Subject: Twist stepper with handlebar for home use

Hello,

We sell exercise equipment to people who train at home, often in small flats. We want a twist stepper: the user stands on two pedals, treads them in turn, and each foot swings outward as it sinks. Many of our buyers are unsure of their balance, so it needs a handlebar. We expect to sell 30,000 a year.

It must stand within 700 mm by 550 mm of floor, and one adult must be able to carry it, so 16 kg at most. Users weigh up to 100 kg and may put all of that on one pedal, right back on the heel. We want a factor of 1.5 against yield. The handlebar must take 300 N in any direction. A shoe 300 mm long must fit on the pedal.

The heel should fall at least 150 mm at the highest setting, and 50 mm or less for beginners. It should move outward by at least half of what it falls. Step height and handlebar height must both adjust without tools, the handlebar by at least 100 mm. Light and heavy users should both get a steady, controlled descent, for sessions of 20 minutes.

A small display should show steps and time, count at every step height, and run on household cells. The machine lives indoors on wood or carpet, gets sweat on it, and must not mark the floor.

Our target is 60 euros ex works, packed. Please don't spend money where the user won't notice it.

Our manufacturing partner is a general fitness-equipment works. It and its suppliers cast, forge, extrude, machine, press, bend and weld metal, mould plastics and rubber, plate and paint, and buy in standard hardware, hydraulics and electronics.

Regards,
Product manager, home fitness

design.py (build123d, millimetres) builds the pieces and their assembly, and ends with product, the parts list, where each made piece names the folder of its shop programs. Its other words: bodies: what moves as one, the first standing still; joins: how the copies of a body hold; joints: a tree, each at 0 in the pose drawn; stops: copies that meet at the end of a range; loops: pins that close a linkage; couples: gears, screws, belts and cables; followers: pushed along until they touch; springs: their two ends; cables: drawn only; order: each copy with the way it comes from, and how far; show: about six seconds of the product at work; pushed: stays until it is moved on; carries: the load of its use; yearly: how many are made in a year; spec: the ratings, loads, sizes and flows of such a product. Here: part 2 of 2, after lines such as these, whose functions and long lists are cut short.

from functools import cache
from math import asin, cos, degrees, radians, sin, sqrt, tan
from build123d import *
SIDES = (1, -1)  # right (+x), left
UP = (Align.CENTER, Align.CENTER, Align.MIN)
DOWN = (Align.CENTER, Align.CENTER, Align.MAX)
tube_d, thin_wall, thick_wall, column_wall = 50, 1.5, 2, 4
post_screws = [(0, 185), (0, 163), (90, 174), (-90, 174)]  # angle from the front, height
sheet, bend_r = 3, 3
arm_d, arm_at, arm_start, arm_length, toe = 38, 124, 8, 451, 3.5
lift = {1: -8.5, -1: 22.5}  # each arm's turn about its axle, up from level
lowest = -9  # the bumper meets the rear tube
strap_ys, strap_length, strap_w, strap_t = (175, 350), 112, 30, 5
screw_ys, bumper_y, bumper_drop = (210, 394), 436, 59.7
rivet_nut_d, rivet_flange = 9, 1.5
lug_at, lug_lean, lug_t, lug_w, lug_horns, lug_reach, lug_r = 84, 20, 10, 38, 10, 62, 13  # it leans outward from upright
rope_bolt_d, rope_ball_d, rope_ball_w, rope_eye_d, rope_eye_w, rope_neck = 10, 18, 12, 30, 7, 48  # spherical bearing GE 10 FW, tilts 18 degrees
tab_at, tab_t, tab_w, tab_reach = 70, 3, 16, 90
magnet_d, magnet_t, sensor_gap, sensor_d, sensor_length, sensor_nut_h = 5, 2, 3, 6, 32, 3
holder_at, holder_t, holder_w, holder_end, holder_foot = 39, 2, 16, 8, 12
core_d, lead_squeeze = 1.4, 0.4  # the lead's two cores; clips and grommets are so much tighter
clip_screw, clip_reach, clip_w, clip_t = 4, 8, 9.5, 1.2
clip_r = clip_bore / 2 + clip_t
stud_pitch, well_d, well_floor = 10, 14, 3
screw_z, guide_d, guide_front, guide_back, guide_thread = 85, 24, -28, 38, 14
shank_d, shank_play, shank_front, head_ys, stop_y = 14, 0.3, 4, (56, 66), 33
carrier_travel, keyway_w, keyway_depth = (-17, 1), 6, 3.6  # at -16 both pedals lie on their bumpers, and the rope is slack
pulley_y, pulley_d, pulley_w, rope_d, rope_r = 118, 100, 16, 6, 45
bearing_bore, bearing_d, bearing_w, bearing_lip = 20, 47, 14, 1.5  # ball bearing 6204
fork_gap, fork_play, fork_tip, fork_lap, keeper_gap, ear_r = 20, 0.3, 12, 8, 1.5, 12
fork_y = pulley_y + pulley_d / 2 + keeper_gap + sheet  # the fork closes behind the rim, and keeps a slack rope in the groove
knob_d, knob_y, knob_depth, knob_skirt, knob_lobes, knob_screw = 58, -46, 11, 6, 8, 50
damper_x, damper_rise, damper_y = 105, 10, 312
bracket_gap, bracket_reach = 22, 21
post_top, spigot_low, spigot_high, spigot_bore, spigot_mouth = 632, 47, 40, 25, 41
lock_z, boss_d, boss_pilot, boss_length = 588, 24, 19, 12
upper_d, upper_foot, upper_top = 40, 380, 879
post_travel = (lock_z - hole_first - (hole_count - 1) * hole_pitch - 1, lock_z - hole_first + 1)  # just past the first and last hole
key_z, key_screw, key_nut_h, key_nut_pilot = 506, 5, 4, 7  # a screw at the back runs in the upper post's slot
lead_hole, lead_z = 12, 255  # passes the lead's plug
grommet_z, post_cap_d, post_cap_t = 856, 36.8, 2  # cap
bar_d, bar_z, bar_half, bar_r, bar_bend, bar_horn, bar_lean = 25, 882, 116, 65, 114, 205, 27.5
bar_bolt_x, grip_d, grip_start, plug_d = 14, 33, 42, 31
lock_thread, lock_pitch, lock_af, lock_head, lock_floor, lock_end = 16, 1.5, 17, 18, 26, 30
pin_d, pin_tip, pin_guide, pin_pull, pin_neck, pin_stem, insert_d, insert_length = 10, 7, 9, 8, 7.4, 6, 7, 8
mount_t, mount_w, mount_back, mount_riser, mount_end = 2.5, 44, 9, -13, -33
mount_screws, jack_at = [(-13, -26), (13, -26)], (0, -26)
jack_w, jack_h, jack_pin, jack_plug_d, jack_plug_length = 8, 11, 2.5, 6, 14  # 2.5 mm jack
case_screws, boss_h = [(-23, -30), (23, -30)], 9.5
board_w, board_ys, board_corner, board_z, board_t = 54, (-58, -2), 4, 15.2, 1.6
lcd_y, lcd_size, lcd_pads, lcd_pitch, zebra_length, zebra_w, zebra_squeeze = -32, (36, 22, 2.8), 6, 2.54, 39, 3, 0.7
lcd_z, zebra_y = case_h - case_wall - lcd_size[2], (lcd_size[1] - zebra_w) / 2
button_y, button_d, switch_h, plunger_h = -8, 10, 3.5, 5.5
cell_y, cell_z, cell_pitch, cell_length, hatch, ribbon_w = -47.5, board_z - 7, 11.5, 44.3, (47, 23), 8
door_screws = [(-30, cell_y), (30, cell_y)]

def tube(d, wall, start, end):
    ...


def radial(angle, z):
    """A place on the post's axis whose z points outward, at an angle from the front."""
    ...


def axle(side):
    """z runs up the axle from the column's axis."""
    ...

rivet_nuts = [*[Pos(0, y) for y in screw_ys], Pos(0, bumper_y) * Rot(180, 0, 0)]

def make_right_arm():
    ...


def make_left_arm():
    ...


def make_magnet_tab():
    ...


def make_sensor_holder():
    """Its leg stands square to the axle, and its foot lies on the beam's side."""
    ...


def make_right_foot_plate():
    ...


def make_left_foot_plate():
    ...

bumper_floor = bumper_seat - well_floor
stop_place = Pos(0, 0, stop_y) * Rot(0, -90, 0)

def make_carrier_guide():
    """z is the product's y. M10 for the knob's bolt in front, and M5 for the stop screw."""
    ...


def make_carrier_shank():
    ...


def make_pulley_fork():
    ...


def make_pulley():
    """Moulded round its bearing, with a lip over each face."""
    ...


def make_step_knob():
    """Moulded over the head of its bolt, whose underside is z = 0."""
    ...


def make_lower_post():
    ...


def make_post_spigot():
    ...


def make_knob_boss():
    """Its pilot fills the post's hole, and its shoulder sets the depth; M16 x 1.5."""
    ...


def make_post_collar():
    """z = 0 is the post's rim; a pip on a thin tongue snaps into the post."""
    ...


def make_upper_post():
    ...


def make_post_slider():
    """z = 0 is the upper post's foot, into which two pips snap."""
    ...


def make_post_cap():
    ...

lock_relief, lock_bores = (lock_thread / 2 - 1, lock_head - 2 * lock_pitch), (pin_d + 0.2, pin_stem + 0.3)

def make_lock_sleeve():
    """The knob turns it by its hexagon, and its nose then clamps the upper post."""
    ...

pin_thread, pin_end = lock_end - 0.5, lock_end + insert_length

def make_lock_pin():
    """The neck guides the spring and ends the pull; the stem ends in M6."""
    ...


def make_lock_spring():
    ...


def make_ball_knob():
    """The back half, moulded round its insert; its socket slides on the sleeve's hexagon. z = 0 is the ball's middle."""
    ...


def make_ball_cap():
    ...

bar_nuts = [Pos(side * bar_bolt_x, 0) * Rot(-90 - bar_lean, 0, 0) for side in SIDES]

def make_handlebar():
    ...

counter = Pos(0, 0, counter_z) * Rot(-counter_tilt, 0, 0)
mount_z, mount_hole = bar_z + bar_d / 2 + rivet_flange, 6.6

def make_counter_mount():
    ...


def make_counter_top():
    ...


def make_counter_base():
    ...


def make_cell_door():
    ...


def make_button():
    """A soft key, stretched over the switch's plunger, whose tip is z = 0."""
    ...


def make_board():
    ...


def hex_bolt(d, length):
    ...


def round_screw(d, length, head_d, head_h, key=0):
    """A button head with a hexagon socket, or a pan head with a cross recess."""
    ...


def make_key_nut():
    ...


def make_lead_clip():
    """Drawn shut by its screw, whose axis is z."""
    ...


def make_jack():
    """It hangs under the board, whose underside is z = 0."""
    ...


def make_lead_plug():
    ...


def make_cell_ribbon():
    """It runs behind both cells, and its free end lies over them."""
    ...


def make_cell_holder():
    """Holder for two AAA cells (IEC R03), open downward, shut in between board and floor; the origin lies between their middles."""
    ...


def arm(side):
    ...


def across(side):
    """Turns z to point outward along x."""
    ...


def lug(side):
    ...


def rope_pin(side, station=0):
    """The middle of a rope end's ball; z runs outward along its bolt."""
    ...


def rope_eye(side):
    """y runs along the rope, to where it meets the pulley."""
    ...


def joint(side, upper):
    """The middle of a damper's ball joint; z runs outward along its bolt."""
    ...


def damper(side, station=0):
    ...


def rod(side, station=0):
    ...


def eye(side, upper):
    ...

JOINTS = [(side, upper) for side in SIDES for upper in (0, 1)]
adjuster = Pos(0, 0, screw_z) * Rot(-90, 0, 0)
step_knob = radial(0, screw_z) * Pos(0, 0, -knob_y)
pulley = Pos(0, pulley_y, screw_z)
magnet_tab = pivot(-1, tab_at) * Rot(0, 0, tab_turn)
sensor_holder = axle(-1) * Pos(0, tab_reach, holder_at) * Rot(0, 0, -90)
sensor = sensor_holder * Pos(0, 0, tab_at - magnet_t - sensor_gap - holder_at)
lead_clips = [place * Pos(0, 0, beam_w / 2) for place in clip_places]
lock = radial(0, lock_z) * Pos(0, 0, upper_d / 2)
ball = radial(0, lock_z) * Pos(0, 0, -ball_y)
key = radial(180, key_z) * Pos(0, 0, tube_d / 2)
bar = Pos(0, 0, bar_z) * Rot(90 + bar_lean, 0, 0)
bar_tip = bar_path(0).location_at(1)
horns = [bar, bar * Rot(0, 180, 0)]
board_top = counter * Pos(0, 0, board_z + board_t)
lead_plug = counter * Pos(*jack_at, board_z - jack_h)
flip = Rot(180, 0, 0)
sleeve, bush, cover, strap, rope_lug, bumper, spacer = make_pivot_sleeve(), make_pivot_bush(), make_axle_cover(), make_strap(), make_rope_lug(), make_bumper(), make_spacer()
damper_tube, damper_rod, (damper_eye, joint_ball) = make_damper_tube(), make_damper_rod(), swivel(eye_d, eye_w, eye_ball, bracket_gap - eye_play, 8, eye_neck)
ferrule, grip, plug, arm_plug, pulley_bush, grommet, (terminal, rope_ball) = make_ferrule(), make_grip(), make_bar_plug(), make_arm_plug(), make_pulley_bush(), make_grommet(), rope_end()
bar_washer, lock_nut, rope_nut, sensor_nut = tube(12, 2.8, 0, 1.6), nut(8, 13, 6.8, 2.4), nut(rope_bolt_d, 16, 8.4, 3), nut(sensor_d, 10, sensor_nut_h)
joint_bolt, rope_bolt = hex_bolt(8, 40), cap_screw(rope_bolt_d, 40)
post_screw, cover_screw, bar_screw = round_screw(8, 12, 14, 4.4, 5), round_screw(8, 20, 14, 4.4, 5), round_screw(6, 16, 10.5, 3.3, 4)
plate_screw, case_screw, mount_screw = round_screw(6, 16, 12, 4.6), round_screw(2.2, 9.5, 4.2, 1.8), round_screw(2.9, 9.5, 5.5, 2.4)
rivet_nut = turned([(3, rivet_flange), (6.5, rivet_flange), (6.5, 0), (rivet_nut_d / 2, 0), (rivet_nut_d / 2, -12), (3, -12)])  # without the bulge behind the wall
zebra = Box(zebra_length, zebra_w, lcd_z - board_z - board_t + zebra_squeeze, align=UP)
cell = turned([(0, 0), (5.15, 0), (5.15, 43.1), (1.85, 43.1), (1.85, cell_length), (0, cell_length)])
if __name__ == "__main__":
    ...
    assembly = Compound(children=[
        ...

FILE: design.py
        arm(1) * make_right_arm(),  # Right arm-1
        arm(-1) * make_left_arm(),  # Left arm-1
        *[arm(side) * Pos(0, arm_length) * Rot(-90, 0, 0) * arm_plug for side in SIDES],  # Arm plug
        *[arm(side) * Pos(0, y, arm_d / 2) * strap for side in SIDES for y in strap_ys],  # Strap
        *[lug(side) * rope_lug for side in SIDES],  # Rope lug

        magnet_tab * make_magnet_tab(),  # Magnet tab-1
        magnet_tab * Pos(0, tab_reach) * flip * Cylinder(magnet_d / 2, magnet_t, align=UP),  # Magnet-1
        sensor_holder * make_sensor_holder(),  # Sensor holder-1
        sensor * Cylinder(sensor_d / 2, sensor_length, align=DOWN),  # Sensor-1
        *[sensor_holder * Pos(0, 0, z) * sensor_nut for z in (holder_t, -sensor_nut_h)],  # Sensor nut
        *[place * make_lead_clip() for place in lead_clips],  # Lead clip
        *[place * Pos(0, 0, 2 * clip_t) * round_screw(clip_screw, 8, 8, 3.1) for place in lead_clips],  # Clip screw
        arm(1) * make_right_foot_plate(),  # Right foot plate-1
        arm(-1) * make_left_foot_plate(),  # Left foot plate-1
        *[arm(side) * place * Pos(0, 0, arm_d / 2) * rivet_nut for side in SIDES for place in rivet_nuts],  # Rivet nut
        *[bar * place * Pos(0, 0, bar_d / 2) * rivet_nut for place in bar_nuts],  # Rivet nut
        *[arm(side) * place * Pos(0, 0, arm_d / 2 + rivet_flange) * ferrule for side in SIDES for place in rivet_nuts],  # Ferrule
        *[arm(side) * Pos(0, y, arm_d / 2 + rivet_flange + well_floor) * plate_screw for side in SIDES for y in screw_ys],  # Plate screw
        *[arm(side) * Pos(0, bumper_y) * bumper for side in SIDES],  # Bumper
        *[arm(side) * Pos(0, bumper_y, bumper_floor) * flip * plate_screw for side in SIDES],  # Bumper screw
        adjuster * make_carrier_guide(),  # Carrier guide-1
        adjuster * make_carrier_shank(),  # Carrier shank-1
        adjuster * stop_place * Pos(0, 0, guide_d / 2) * round_screw(5, 8, 9.5, 2.75, 3),  # Stop screw-1
        adjuster * Pos(0, 0, fork_y) * make_pulley_fork(),  # Pulley fork-1
        pulley * make_pulley(),  # Pulley-1
        pulley * Pos(0, 0, -bearing_w / 2) * tube(bearing_d, 8.9, 0, bearing_w),  # Outer ring-1
        pulley * Pos(0, 0, -bearing_w / 2) * tube(bearing_bore + 8.6, 4.3, 0, bearing_w),  # Inner ring-1
        *[pulley * way * pulley_bush for way in (Pos(), flip)],  # Pulley bush
        pulley * Pos(0, 0, fork_gap / 2 + sheet) * joint_bolt,  # Pulley bolt-1
        pulley * flip * Pos(0, 0, fork_gap / 2 + sheet) * lock_nut,  # Pulley nut-1
        step_knob * make_step_knob(),  # Step knob-1
        step_knob * hex_bolt(10, knob_screw),  # Knob bolt-1
        *[rope_eye(side) * terminal for side in SIDES],  # Rope eye
        *[rope_pin(side) * rope_ball for side in SIDES],  # Rope ball
        *[rope_pin(side, rope_ball_w / 2) * spacer for side in SIDES],  # Spacer
        *[rope_pin(side, -rope_ball_w / 2) * flip * rope_bolt for side in SIDES],  # Rope bolt
        *[lug(side) * Pos(lug_reach, 0, lug_t / 2) * rope_nut for side in SIDES],  # Rope nut
        *[joint(*at) * Pos(0, 0, bracket_gap / 2 + sheet) * joint_bolt for at in JOINTS],  # Joint bolt
        *[joint(*at) * flip * Pos(0, 0, bracket_gap / 2 + sheet) * lock_nut for at in JOINTS],  # Joint nut
        *[joint(*at) * joint_ball for at in JOINTS],  # Joint ball
        *[eye(*at) * damper_eye for at in JOINTS],  # Damper eye
        *[damper(side) * damper_tube for side in SIDES],  # Damper tube
        *[rod(side) * damper_rod for side in SIDES],  # Damper rod
        make_lower_post(),  # Lower post-1
        make_post_spigot(),  # Post spigot-1
        *[radial(*at) * Pos(0, 0, tube_d / 2) * post_screw for at in post_screws],  # Post screw
        radial(0, lock_z) * Pos(0, 0, tube_d / 2 - thin_wall) * make_knob_boss(),  # Knob boss-1
        key * make_key_nut(),  # Key nut-1
        key * Pos(0, 0, key_nut_h) * round_screw(key_screw, 12, 9.5, 2.75, 3),  # Key screw-1
        Pos(0, 0, post_top) * make_post_collar(),  # Post collar-1
        lock * make_lock_sleeve(),  # Lock sleeve-1
        lock * make_lock_pin(),  # Lock pin-1
        lock * Pos(0, 0, pin_guide) * make_lock_spring(),  # Lock spring-1
        lock * Pos(0, 0, lock_end) * flip * tube(insert_d, (insert_d - pin_stem) / 2, -insert_length, 0),  # Knob insert-1
        ball * make_ball_knob(),  # Ball knob-1
        ball * make_ball_cap(),  # Ball cap-1
        make_upper_post(),  # Upper post-1
        Pos(0, 0, upper_foot) * make_post_slider(),  # Post slider-1
        Pos(0, 0, bar_z - bar_d / 2) * make_post_cap(),  # Post cap-1
        radial(0, grommet_z) * Pos(0, 0, upper_d / 2) * grommet,  # Post grommet-1
        radial(180, lead_z) * Pos(0, 0, tube_d / 2) * grommet,  # Post grommet-2
        bar * make_handlebar(),  # Handlebar-1
        *[horn * grip for horn in horns],  # Grip
        *[horn * bar_tip * plug for horn in horns],  # Bar plug
        make_counter_mount(),  # Counter mount-1
        *[Pos(side * bar_bolt_x, 0, mount_z + mount_t) * bar_washer for side in SIDES],  # Bar washer
        *[Pos(side * bar_bolt_x, 0, mount_z + mount_t + 1.6) * bar_screw for side in SIDES],  # Bar screw
        counter * make_counter_base(),  # Counter base-1
        counter * make_counter_top(),  # Counter top-1
        counter * make_cell_door(),  # Cell door-1
        counter * Pos(*jack_at, board_z) * make_jack(),  # Jack-1
        lead_plug * make_lead_plug(),  # Lead plug-1
        counter * Pos(0, 0, board_z) * make_board(),  # Board-1
        counter * Pos(0, lcd_y, lcd_z) * Box(*lcd_size, align=UP),  # Display-1
        *[board_top * Pos(0, lcd_y + side * zebra_y) * zebra for side in SIDES],  # Contact strip
        board_top * Pos(0, button_y) * (Box(6, 6, switch_h, align=UP) - Pos(0, 0, 2) * Cylinder(1.8, 2, align=UP)),  # Switch-1
        board_top * Pos(0, button_y, switch_h + plunger_h) * Cylinder(1.75, plunger_h + switch_h - 2.25, align=DOWN),  # Plunger-1
        board_top * Pos(0, button_y, switch_h + plunger_h) * make_button(),  # Button-1
        counter * Pos(0, cell_y, cell_z) * make_cell_holder(),  # Cell holder-1
        counter * Pos(0, cell_y, cell_z) * make_cell_ribbon(),  # Cell ribbon-1
        *[counter * Pos(-side * cell_length / 2, cell_y + side * cell_pitch / 2, cell_z) * across(side) * cell for side in SIDES],  # Cell
        *[counter * Pos(*at, board_z - 1.5) * flip * case_screw for at in case_screws],  # Case screw
        *[counter * Pos(*at, -mount_t) * flip * mount_screw for at in mount_screws],  # Mount screw
        *[counter * Pos(*at, -1.5) * flip * mount_screw for at in door_screws],  # Door screw
    ])


def made(material, finish, *names):
    return {name: {"folder": name.lower().replace(" ", "_"), "material": material, "finish": finish} for name in names}


def bought(kind, *names, **more):
    return {name: {"bought": kind, **more} for name in names}


def named(n, *names):
    return [f"{name}-{n}" for name in names]


def put(*copies, way=(0, 0, 1), travel=60, **more):
    return {"put": list(copies), "from": list(way), "travel": travel, **more}


def at(place):
    return list(place.position)


def out(place, sign=1):
    return list(Plane(place).z_dir * sign)


SILVER, BLACK = "#c3c6d0 paint", "#2a2a2e plastic"
DAMPER = "sealed hydraulic stepper damper 38 mm with greased ball eyes for M8 that tilt 13 degrees or more each way, 250 to 345 mm between centres, 2.3 kN at 0.15 m/s inward"
ROPE = "wire rope 6 mm 7x19, 23 kN, with a swaged rod end (GE 10 FW, PTFE-lined) at each end"
CELL_HOLDER = "cell holder for 2 x AAA with solder pins and pull ribbon"
pieces = {
    **made("mild steel S235", SILVER, "Damper ear", "Damper bracket", "Magnet tab", "Sensor holder", "Carrier guide", "Post spigot", "Knob boss", "Post cap"),
    **made("structural steel S355", SILVER, "Floor tube", "Rear foot", "Column", "Beam", "Axle seat", "Axle", "Pivot sleeve", "Right arm", "Left arm", "Strap", "Rope lug",
           "Lower post", "Upper post", "Handlebar"),
    **made("structural steel S355", "zinc steel", "Counter mount", "Spacer"),
    **made("mild steel S235", "zinc steel", "Pulley fork", "Pulley bush", "Ferrule", "Lock sleeve"),
    **made("mild steel S235", "#17171a paint", "Axle cover"),
    **made("cold-heading steel C10C", "zinc steel", "Lock pin", "Carrier shank"),
    **made("stainless steel 304", "steel", "Lock spring"),
    **made("PP", BLACK, "Right foot plate", "Left foot plate", "Post collar", "Post slider"),
    **made("PA6", BLACK, "Pivot bush"),
    **made("PA6-GF30", BLACK, "Pulley", "Step knob"),
    **made("ABS", BLACK, "Ball knob", "Ball cap", "Counter base", "Counter top", "Cell door"),
    **made("TPE", "#26262a plastic", "Foot cap", "Bar plug", "Arm plug", "Button"),
    **made("rubber NR", "black rubber", "Bumper"),
    **made("foam", "#2c2c2e plastic", "Grip"),
    **made("FR4", "green plastic", "Board"),
    # the screws without a lock nut, and the lock pin, go in with thread locker, which is no piece
    **bought("ISO7380 M8x20", "Cover screw", finish="blackened steel"),
    **bought("ISO7380 M8x12", "Post screw", finish="zinc steel"),
    **bought("ISO7380 M6x16", "Bar screw", finish="zinc steel"),
    **bought("ISO7045 M6x16", "Plate screw", "Bumper screw", finish="blackened steel"),
    **bought("ISO7045 M4x8", "Clip screw", finish="zinc steel"),
    **bought("ISO4017 M8x40", "Joint bolt", "Pulley bolt"),
    **bought("ISO4762 M10x40", "Rope bolt", finish="zinc steel"),  # tightened to 30 N m
    **bought("ISO4017 M10x50", "Knob bolt"),
    **bought("ISO7380 M5x8", "Stop screw"),
    **bought("ISO7380 M5x12", "Key screw", finish="zinc steel"),
    **bought("ISO7040 M8", "Joint nut", "Pulley nut"),
    **bought("ISO7040 M10", "Rope nut"),
    **bought("ISO4035 M6", "Sensor nut"),
    **bought("ISO7089 M6", "Bar washer"),
    **bought("INSERT M6x8", "Knob insert"),
    **bought("BEARING 6204", "Outer ring", "Inner ring"),
    **bought("TAPPING 2.2x9.5", "Case screw"),
    **bought("TAPPING 2.9x9.5", "Mount screw", "Door screw"),
    **bought("MAGNET 5x2", "Magnet"),
    **bought("CELL AAA", "Cell"),
    **bought("blind rivet nut M6", "Rivet nut", finish="zinc steel", material="steel", grams=4, threads=[{"male": False, "d": 6, "pitch": 1, "from": [0, 0, rivet_flange], "to": [0, 0, -12]}]),
    **bought("hexagon weld nut DIN 929 M5", "Key nut", finish=SILVER, material="steel", grams=2, threads=[{"male": False, "d": key_screw, "pitch": 0.8, "from": [0, 0, 0], "to": [0, 0, key_nut_h]}]),
    **bought(DAMPER, "Damper tube", finish="#17171a paint", material="steel", grams=480),
    **bought(DAMPER, "Damper rod", finish="chrome", material="steel", grams=120),

    **bought(DAMPER, "Damper eye", "Joint ball", finish="blackened steel", material="steel", grams=25),
    **bought(ROPE, "Rope eye", finish="zinc steel", material="steel", grams=70),
    **bought(ROPE, "Rope ball", finish="steel", material="steel", grams=13),
    **bought("reed sensor M6 x 32 with twin lead 1.4 x 2.8, 10 W, closes at 2.5 to 3 mT, opens by 1.5 mT", "Sensor", finish="brass", material="brass", grams=5, threads=[{"male": True, "d": 6, "pitch": 1, "from": [0, 0, 0], "to": [0, 0, -sensor_length]}]),
    **bought("slit rubber strain-relief grommet for a 12 mm hole in a 1.5 mm wall, gripping a twin lead 1.4 x 2.8", "Post grommet", finish="black rubber", material="rubber", grams=1),
    **bought("nylon P-clip 2.4 mm for an M4 screw", "Lead clip", finish=BLACK, material="PA6", grams=0.4),
    **bought("mono jack socket 2.5 mm, upright, surface mount", "Jack", finish=BLACK, material="PA6", grams=1),
    **bought("mono jack plug 2.5 mm, moulded on the sensor's lead", "Lead plug", finish=BLACK, material="PVC", grams=1),
    **bought("LCD glass, 4 digits, 12 contacts", "Display", finish="#9aa596 plastic", material="glass", grams=6),
    **bought("elastomer LCD connector (zebra strip) 39 x 3 x 8.1", "Contact strip", finish="#c9a0a0 plastic", material="silicone", grams=1),
    **bought("tactile switch 6 x 6 x 9, 12 V 50 mA", "Switch", "Plunger", finish=BLACK, material="PA6", grams=0.2),
    **bought(CELL_HOLDER, "Cell holder", finish=BLACK, material="PP", grams=5),

    **bought(CELL_HOLDER, "Cell ribbon", finish="#c0281e plastic", material="fabric", grams=0.1, flexible=True),
}
pieces["Carrier guide"]["threads"] = [{"male": False, "d": 10, "pitch": 1.5, "from": [0, 0, guide_front], "to": [0, 0, guide_front + guide_thread]}]
pieces["Knob boss"]["threads"] = [{"male": False, "d": lock_thread, "pitch": lock_pitch, "from": [0, 0, 0], "to": [0, 0, boss_length]}]
pieces["Lock sleeve"]["threads"] = [{"male": True, "d": lock_thread, "pitch": lock_pitch, "from": [0, 0, 0], "to": [0, 0, lock_relief[1]]}]
pieces["Lock pin"]["threads"] = [{"male": True, "d": pin_stem, "pitch": 1, "from": [0, 0, pin_thread], "to": [0, 0, pin_end]}]

X, Y, Z = Vector(1, 0, 0), Vector(0, 1, 0), Vector(0, 0, 1)
stroke = lift[-1] - lowest
bodies = {
    "frame": [],
    "step knob": ["Step knob-1", "Knob bolt-1"],
    "carrier": [*named(1, "Carrier shank", "Pulley fork", "Inner ring", "Pulley bush", "Pulley bolt", "Pulley nut"), "Pulley bush-2"],
    "pulley": named(1, "Pulley", "Outer ring"),
    "lock sleeve": named(1, "Lock sleeve", "Lock spring"),
    "post knob": named(1, "Lock pin", "Knob insert", "Ball knob", "Ball cap"),
    "upper post": [*named(1, "Upper post", "Post slider", "Post cap", "Post grommet", "Handlebar", "Counter mount", "Counter base", "Counter top", "Cell door", "Board", "Display",
                          "Switch", "Cell holder", "Cell ribbon", "Jack", "Lead plug"), "Rivet nut-7", "Rivet nut-8",
                   *[copy for n in (1, 2) for copy in named(n, "Grip", "Bar plug", "Bar washer", "Bar screw", "Mount screw", "Case screw", "Cell", "Door screw", "Contact strip")]],
    "button": ["Button-1", "Plunger-1"],
}
joins = [  # steel is MIG welded, the key nut by projection and the ball knob's halves ultrasonically; beads and energy director aren't drawn
    *[[f"{a}-1", b, "weld"] for a, b in [("Column", "Floor tube-1"), ("Beam", "Column-1"), ("Beam", "Floor tube-2"), ("Carrier guide", "Column-1"), ("Magnet tab", "Pivot sleeve-2"),
                                         ("Carrier shank", "Pulley fork-1"), ("Post spigot", "Lower post-1"), ("Knob boss", "Lower post-1"), ("Post cap", "Upper post-1"),
                                         ("Sensor holder", "Beam-1"), ("Key nut", "Lower post-1"), ("Handlebar", "Upper post-1"), ("Ball cap", "Ball knob-1")]],
    *[[f"Foot cap-{n}", f"Floor tube-{(n + 1) // 2}", "press"] for n in (1, 2, 3, 4)],
    *[[f"Rear foot-{n}", "Floor tube-2", "weld"] for n in (1, 2)], *[[f"Foot cap-{n + 4}", f"Rear foot-{n}", "press"] for n in (1, 2)],
    *[[f"{piece}-{n}", "Handlebar-1", "press"] for piece in ("Grip", "Bar plug") for n in (1, 2)],
    *[[f"{piece}-1", "Board-1", "solder"] for piece in ("Jack", "Switch", "Cell holder")],
    ["Magnet-1", "Magnet tab-1", "glue"], ["Step knob-1", "Knob bolt-1", "overmould"], ["Pulley-1", "Outer ring-1", "overmould"], ["Ball knob-1", "Knob insert-1", "overmould"],
    ["Post collar-1", "Lower post-1", "snap"], ["Post slider-1", "Upper post-1", "snap"], ["Post grommet-1", "Upper post-1", "snap"], ["Post grommet-2", "Lower post-1", "snap"],
    ["Button-1", "Plunger-1", "press"], ["Lead plug-1", "Jack-1", "press"], ["Rivet nut-7", "Handlebar-1", "crimp"], ["Rivet nut-8", "Handlebar-1", "crimp"],
    *[[f"Cell-{n}", "Cell holder-1", "snap"] for n in (1, 2)],
]
joints = [
    {"name": "step height", "type": "screw", "on": "frame", "moves": "step knob", "at": at(step_knob), "axis": list(Y), "pitch": 1.5, "comes_out": True,
     "range": [360 * mm / 1.5 for mm in (guide_front - shank_front, carrier_travel[1])]},
    {"name": "carrier", "type": "slide", "on": "frame", "moves": "carrier", "at": at(adjuster), "axis": list(Y), "range": list(carrier_travel)},
    {"name": "pulley", "type": "hinge", "on": "carrier", "moves": "pulley", "at": at(pulley), "axis": list(Z)},
    {"name": "post lock", "type": "screw", "on": "frame", "moves": "lock sleeve", "at": at(lock), "axis": list(-Y), "pitch": lock_pitch, "range": [0, 360 * lock_head / lock_pitch], "comes_out": True},
    {"name": "post pin", "type": "slide", "on": "lock sleeve", "moves": "post knob", "at": at(lock), "axis": list(-Y), "range": [0, pin_pull]},
    {"name": "post height", "type": "slide", "on": "frame", "moves": "upper post", "at": at(lock), "axis": list(Z), "range": list(post_travel),
     "after": {"post lock": 360, "post pin": pin_pull}, "holds_by": ["Lock pin-1", "Upper post-1"]},
    {"name": "button", "type": "slide", "on": "upper post", "moves": "button", "at": at(board_top * Pos(0, button_y)), "axis": out(counter, -1), "range": [0, 0.25]},
]
couples = [  # the pedals' ranges are those of the drawn step height; a millimetre of the carrier adds or takes 2 degrees of rise (25 at most)
    {"follows": "left pedal", "drive": "right pedal", "ratio": -1, "cable": True},
    {"follows": "pulley", "drive": "right pedal", "ratio": 1.2, "cable": True},
]
loops = []
frame_steps = [put("Floor tube-1"), put("Column-1"), put("Carrier guide-1", way=Y, travel=90)]
side_steps = []
for n, side, hand in ((1, 1, "right"), (2, -1, "left")):
    low, high = 2 * n - 1, 2 * n  # the numbers of this side's two bushes, straps, ears and ball joints
    tube_copy, plate_copy, sleeve_copy = named(1, f"{hand.title()} arm", f"{hand.title()} foot plate") + [f"Pivot sleeve-{n}"]
    inserts, ferrules = ([f"{piece}-{3 * n - k}" for k in (2, 1, 0)] for piece in ("Rivet nut", "Ferrule"))
    along_arm = out(arm(side) * Rot(-90, 0, 0))
    up_axle, up_arm, up_damper, outward = out(axle(side)), Vector(out(arm(side))), Vector(out(damper(side))), Vector(out(rope_pin(side)))
    bodies[f"{hand} pedal"] = [tube_copy, plate_copy, *inserts, *ferrules, *named(n, "Pivot sleeve", "Arm plug", "Damper bracket", "Rope lug", "Bumper", "Bumper screw", "Spacer", "Rope ball", "Rope bolt", "Rope nut"),
                               *[copy for k in (low, high) for copy in named(k, "Pivot bush", "Strap", "Plate screw")], *named(high, "Joint bolt", "Joint nut", "Joint ball"),
                               *(["Magnet tab-1", "Magnet-1"] if side < 0 else [])]
    bodies[f"{hand} damper"] = [f"Damper tube-{n}", f"Damper eye-{low}"]
    bodies[f"{hand} rod"] = [f"Damper rod-{n}", f"Damper eye-{high}"]
    bodies[f"{hand} rope eye"] = [f"Rope eye-{n}"]
    joins += [[a, b, "weld"] for a, b in [(f"Axle-{n}", "Column-1"), *[(f"Axle seat-{n}", copy) for copy in ("Column-1", f"Axle-{n}", "Beam-1")], *[(f"Damper ear-{k}", "Floor tube-1") for k in (low, high)],
                                          (tube_copy, sleeve_copy), (f"Rope lug-{n}", sleeve_copy), (f"Damper bracket-{n}", tube_copy), (f"Strap-{low}", tube_copy), (f"Strap-{high}", tube_copy)]]
    # the bushes are only a push fit; their keys stop them turning, and seat and cover shut their flanges in
    joins += [[f"Pivot bush-{k}", sleeve_copy, "press"] for k in (low, high)]
    joins += [[f"Arm plug-{n}", tube_copy, "press"], *[[copy, tube_copy, "crimp"] for copy in inserts]]
    joints += [
        {"name": f"{hand} pedal", "type": "hinge", "on": "frame", "moves": f"{hand} pedal", "at": at(axle(side)), "axis": out(axle(side), side),
         "range": [lowest - lift[side], lift[-side] - lowest]},
        {"name": f"{hand} damper", "type": "ball", "on": "frame", "moves": f"{hand} damper", "at": at(damper(side)), "axis": list(up_damper)},
        {"name": f"{hand} rod", "type": "slide", "on": f"{hand} damper", "moves": f"{hand} rod", "at": at(rod(side)), "axis": list(up_damper)},
        {"name": f"{hand} rope eye", "type": "ball", "on": f"{hand} pedal", "moves": f"{hand} rope eye", "at": at(rope_pin(side)), "axis": out(axle(side) * Rot(0, side * 7, 0), side),
         "range": {"tilt": [-2, 2], "lean": [-2, 2], "turn": [-35, 35]}},  # it follows the rope, 10 to 15 degrees askew on its ball
    ]
    loops.append({"between": [f"{hand} rod", f"{hand} pedal"], "type": "ball", "at": at(joint(side, 1)), "axis": out(joint(side, 1))})
    couples.append({"follows": f"{hand} rope eye.turn", "drive": "right pedal", "ratio": -0.93 * side, "cable": True})
    frame_steps += [put(f"Axle-{n}", way=up_axle), put(f"Axle seat-{n}", way=up_axle, travel=170), put(f"Damper ear-{low}", f"Damper ear-{high}", way=Y + Z * tan(radians(damper_rise)))]
    side_steps += [
        {"group": f"{hand} arm", "steps": [
            put(sleeve_copy), put(tube_copy, way=along_arm), put(f"Rope lug-{n}", way=Plane(lug(side)).x_dir), *([put("Magnet tab-1", way=out(magnet_tab * Rot(-90, 0, 0)))] if side < 0 else []),
            put(f"Strap-{low}", f"Strap-{high}", way=up_arm), put(f"Damper bracket-{n}", way=-up_arm), put(*inserts[:2], way=up_arm), put(inserts[2], way=-up_arm), put(f"Arm plug-{n}", way=along_arm),
            put(f"Pivot bush-{low}", way=out(axle(side), -1), travel=30), put(f"Pivot bush-{high}", way=up_axle), put(f"Bumper-{n}", way=-up_arm), put(ferrules[2], way=-up_arm), put(f"Bumper screw-{n}", way=-up_arm),
            *([put("Magnet-1", way=out(axle(side), -1))] if side < 0 else []),
            put(f"Spacer-{n}", way=-outward), put(*named(n, "Rope eye", "Rope ball"), way=-outward), put(f"Rope bolt-{n}", way=-outward), put(f"Rope nut-{n}", way=outward)]},
        put(f"@{hand} arm", way=up_axle, travel=130), put(f"Axle cover-{n}", way=up_axle), put(f"Cover screw-{n}", way=up_axle),
        {"put": [*named(n, "Damper tube", "Damper rod"), *named(low, "Damper eye", "Joint ball"), *named(high, "Damper eye", "Joint ball")],
         "path": [list(X.cross(Vector(out(joint(side, 1)))).normalized() * 33 * side), [side * 150, 40, 0]]},
        *[put(f"{piece}-{k}", way=out(joint(side, k - low), sign), travel=45) for k in (low, high) for piece, sign in (("Joint bolt", 1), ("Joint nut", -1))],
        put(plate_copy, way=up_arm), put(*ferrules[:2], way=up_arm), put(f"Plate screw-{low}", f"Plate screw-{high}", way=up_arm),
    ]

over = Vector(out(counter))
order = [
    *frame_steps, put("Beam-1", way=Y), put("Floor tube-2", way=Y), put("Rear foot-1", "Rear foot-2", way=Y), put("Sensor holder-1", way=-X),
    put("Foot cap-1", "Foot cap-3", way=X), put("Foot cap-2", "Foot cap-4", way=-X), put("Foot cap-5", "Foot cap-6", way=Y),
    {"group": "sensor", "steps": [put("Sensor-1"), put("Sensor nut-1", way=out(sensor))]}, put("@sensor", way=out(sensor)), put("Sensor nut-2", way=out(sensor, -1), travel=6),
    put("Lead clip-1", "Lead clip-2", way=-X, travel=15), put("Clip screw-1", "Clip screw-2", way=-X, travel=15),
    {"group": "pulley", "steps": [put("Outer ring-1", "Inner ring-1"), put("Pulley-1"), put("Pulley bush-1"), put("Pulley bush-2", way=-Z)]},
    # the rope is laid through the fork before the pulley goes in
    {"group": "carrier", "steps": [put("Carrier shank-1"), put("Pulley fork-1", way=Y), put("@pulley", way=X, travel=80), put("Pulley bolt-1"), put("Pulley nut-1", way=-Z)]},
    put("@carrier", way=Y, travel=50), put("Stop screw-1", way=-X, travel=15),
    {"group": "step knob", "steps": [put("Knob bolt-1"), put("Step knob-1", way=-Y)]}, put("@step knob", way=-Y),
    *side_steps,
    {"group": "lower post", "steps": [put("Lower post-1"), put("Post spigot-1", way=-Z), put("Knob boss-1", way=-Y), put("Key nut-1", way=Y)]}, put("@lower post"),
    *[put(f"Post screw-{n + 1}", way=out(radial(*place)), travel=14) for n, place in enumerate(post_screws)],
    {"group": "upper post", "steps": [
        put("Upper post-1"), put("Post cap-1"), put("Handlebar-1"), put("Rivet nut-7", "Rivet nut-8"), *[{"put": [f"Grip-{n}"], "along": "Handlebar-1"} for n in (1, 2)],
        *[put(f"Bar plug-{n + 1}", way=out(horn * bar_tip)) for n, horn in enumerate(horns)],
        put("Post collar-1", way=-Z, travel=280), put("Post slider-1", way=-Z)]},
    # a draw tie pulls the sensor's lead, plug first, through both posts before they are joined; the slit grommets close round it, with all its slack inside the posts
    put("@upper post", travel=280), put("Key screw-1", way=Y, travel=15), put("Post grommet-1", way=-Y), put("Post grommet-2", way=Y, travel=15),
    {"group": "ball", "steps": [put("Knob insert-1"), put("Ball knob-1"), put("Ball cap-1", way=-Y)]},
    {"group": "post knob", "steps": [put("Lock pin-1"), put("Lock spring-1", way=-Y), put("Lock sleeve-1", way=-Y), put("@ball", way=-Y)]}, put("@post knob", way=-Y),
    put("Counter mount-1"), put("Bar washer-1", "Bar washer-2"), put("Bar screw-1", "Bar screw-2"),
    {"group": "board", "steps": [put("Board-1"), put("Switch-1", "Plunger-1", way=over), put("Jack-1", way=-over), put("Cell holder-1", "Cell ribbon-1", way=-over), put("Button-1", way=over)]},
    {"group": "counter", "steps": [put("Counter top-1"), put("Display-1", way=-over), put("Contact strip-1", "Contact strip-2", way=-over), put("@board", way=-over), put("Counter base-1", way=-over),
                                   put("Case screw-1", "Case screw-2", way=-over), put("Cell-1", "Cell-2", way=-over), put("Cell door-1", way=-over), put("Door screw-1", "Door screw-2", way=-over)]},
    put("@counter", way=over), put("Mount screw-1", "Mount screw-2", way=-over, travel=12), put("Lead plug-1", way=-over, travel=18),
]

rope_ends = [[[f"{hand} {body}", at(rope_eye(side) * Pos(0, y)), out(rope_eye(side) * Rot(-90, 0, 0), side)] for body, y in (("pedal", rope_eye_d / 2), ("rope eye", rope_neck))[::side]]
             for side, hand in ((1, "right"), (-1, "left"))]
round_pulley = [[body, at(pulley * Rot(0, 0, a) * Pos(rope_r, 0)), out(Rot(0, 0, a) * Rot(-90, 0, 0))] for body, a in (("carrier", 15), ("pulley", 45), ("pulley", 105), ("carrier", 165))]
cables = [
    {"d": rope_d, "finish": "#c9ccd0 plastic", "through": [*rope_ends[0], *round_pulley, *rope_ends[1]]},
    *[{"d": core_d, "finish": "black rubber", "through": [  # the sensor's two cores; their 150 mm of slack inside the post isn't drawn
        ["frame", at(sensor * Pos(x, 0, -sensor_length)), out(sensor, -1)],
        *[["frame", at(place * Pos(end * clip_w / 2, x - clip_reach, clip_r)), list(Plane(place).x_dir)] for place in lead_clips for end in (-1, 1)],
        ["frame", [x, tube_d / 2 + 8, lead_z - 10], list(Z)], ["frame", [x, tube_d / 2, lead_z], list(-Y)], ["frame", [x, 0, lead_z + 40], list(Z)],
        ["upper post", [x, 0, grommet_z - 40], list(Z)], ["upper post", [x, -upper_d / 2, grommet_z], list(-Y)], ["upper post", [x, -upper_d / 2 - 10, bar_z - 10], list(Z)],
        ["upper post", at(lead_plug * Pos(x, 0, -jack_plug_length)), list(over)]]} for x in (-core_d / 2, core_d / 2)],
]

product = {
    "name": "Twist stepper with handlebar",
    "yearly": 30000,
    "pieces": pieces, "bodies": bodies, "joins": joins, "joints": joints, "loops": loops, "couples": couples, "cables": cables, "order": order,
    "followers": [{"joint": "carrier", "between": ["Carrier shank-1", "Knob bolt-1"], "pushed": True}],  # the loaded rope keeps it against the bolt
    "springs": [{"copy": "Lock spring-1", "from": ["post knob", at(lock * Pos(0, 0, pin_guide))], "to": ["lock sleeve", at(lock * Pos(0, 0, lock_floor))]}],
    "stops": [
        {"joint": "right pedal", "at": lowest - lift[1], "between": ["Bumper-1", "Floor tube-2"]},
        {"joint": "right pedal", "at": stroke, "between": ["Bumper-2", "Floor tube-2"]},
        *[{"joint": "carrier", "at": mm, "between": ["Carrier shank-1", "Stop screw-1"]} for mm in carrier_travel],
        *[{"joint": "post height", "at": mm, "between": ["Upper post-1", "Key screw-1"]} for mm in post_travel],
        *[{"joint": "post pin", "at": mm, "between": [copy, "Lock sleeve-1"]} for mm, copy in ((0, "Ball knob-1"), (pin_pull, "Lock pin-1"))],
    ],
    "show": [{"move": {"right pedal": angle}, "seconds": 1.2} for angle in (stroke, lowest - lift[1], stroke, lowest - lift[1], 0)],
    "carries": [{"on": [plate], "newtons": 1110} for plate in ("Right foot plate-1", "Left foot plate-1")],
    "spec": {"volts": 3, "grams": 14700},
}
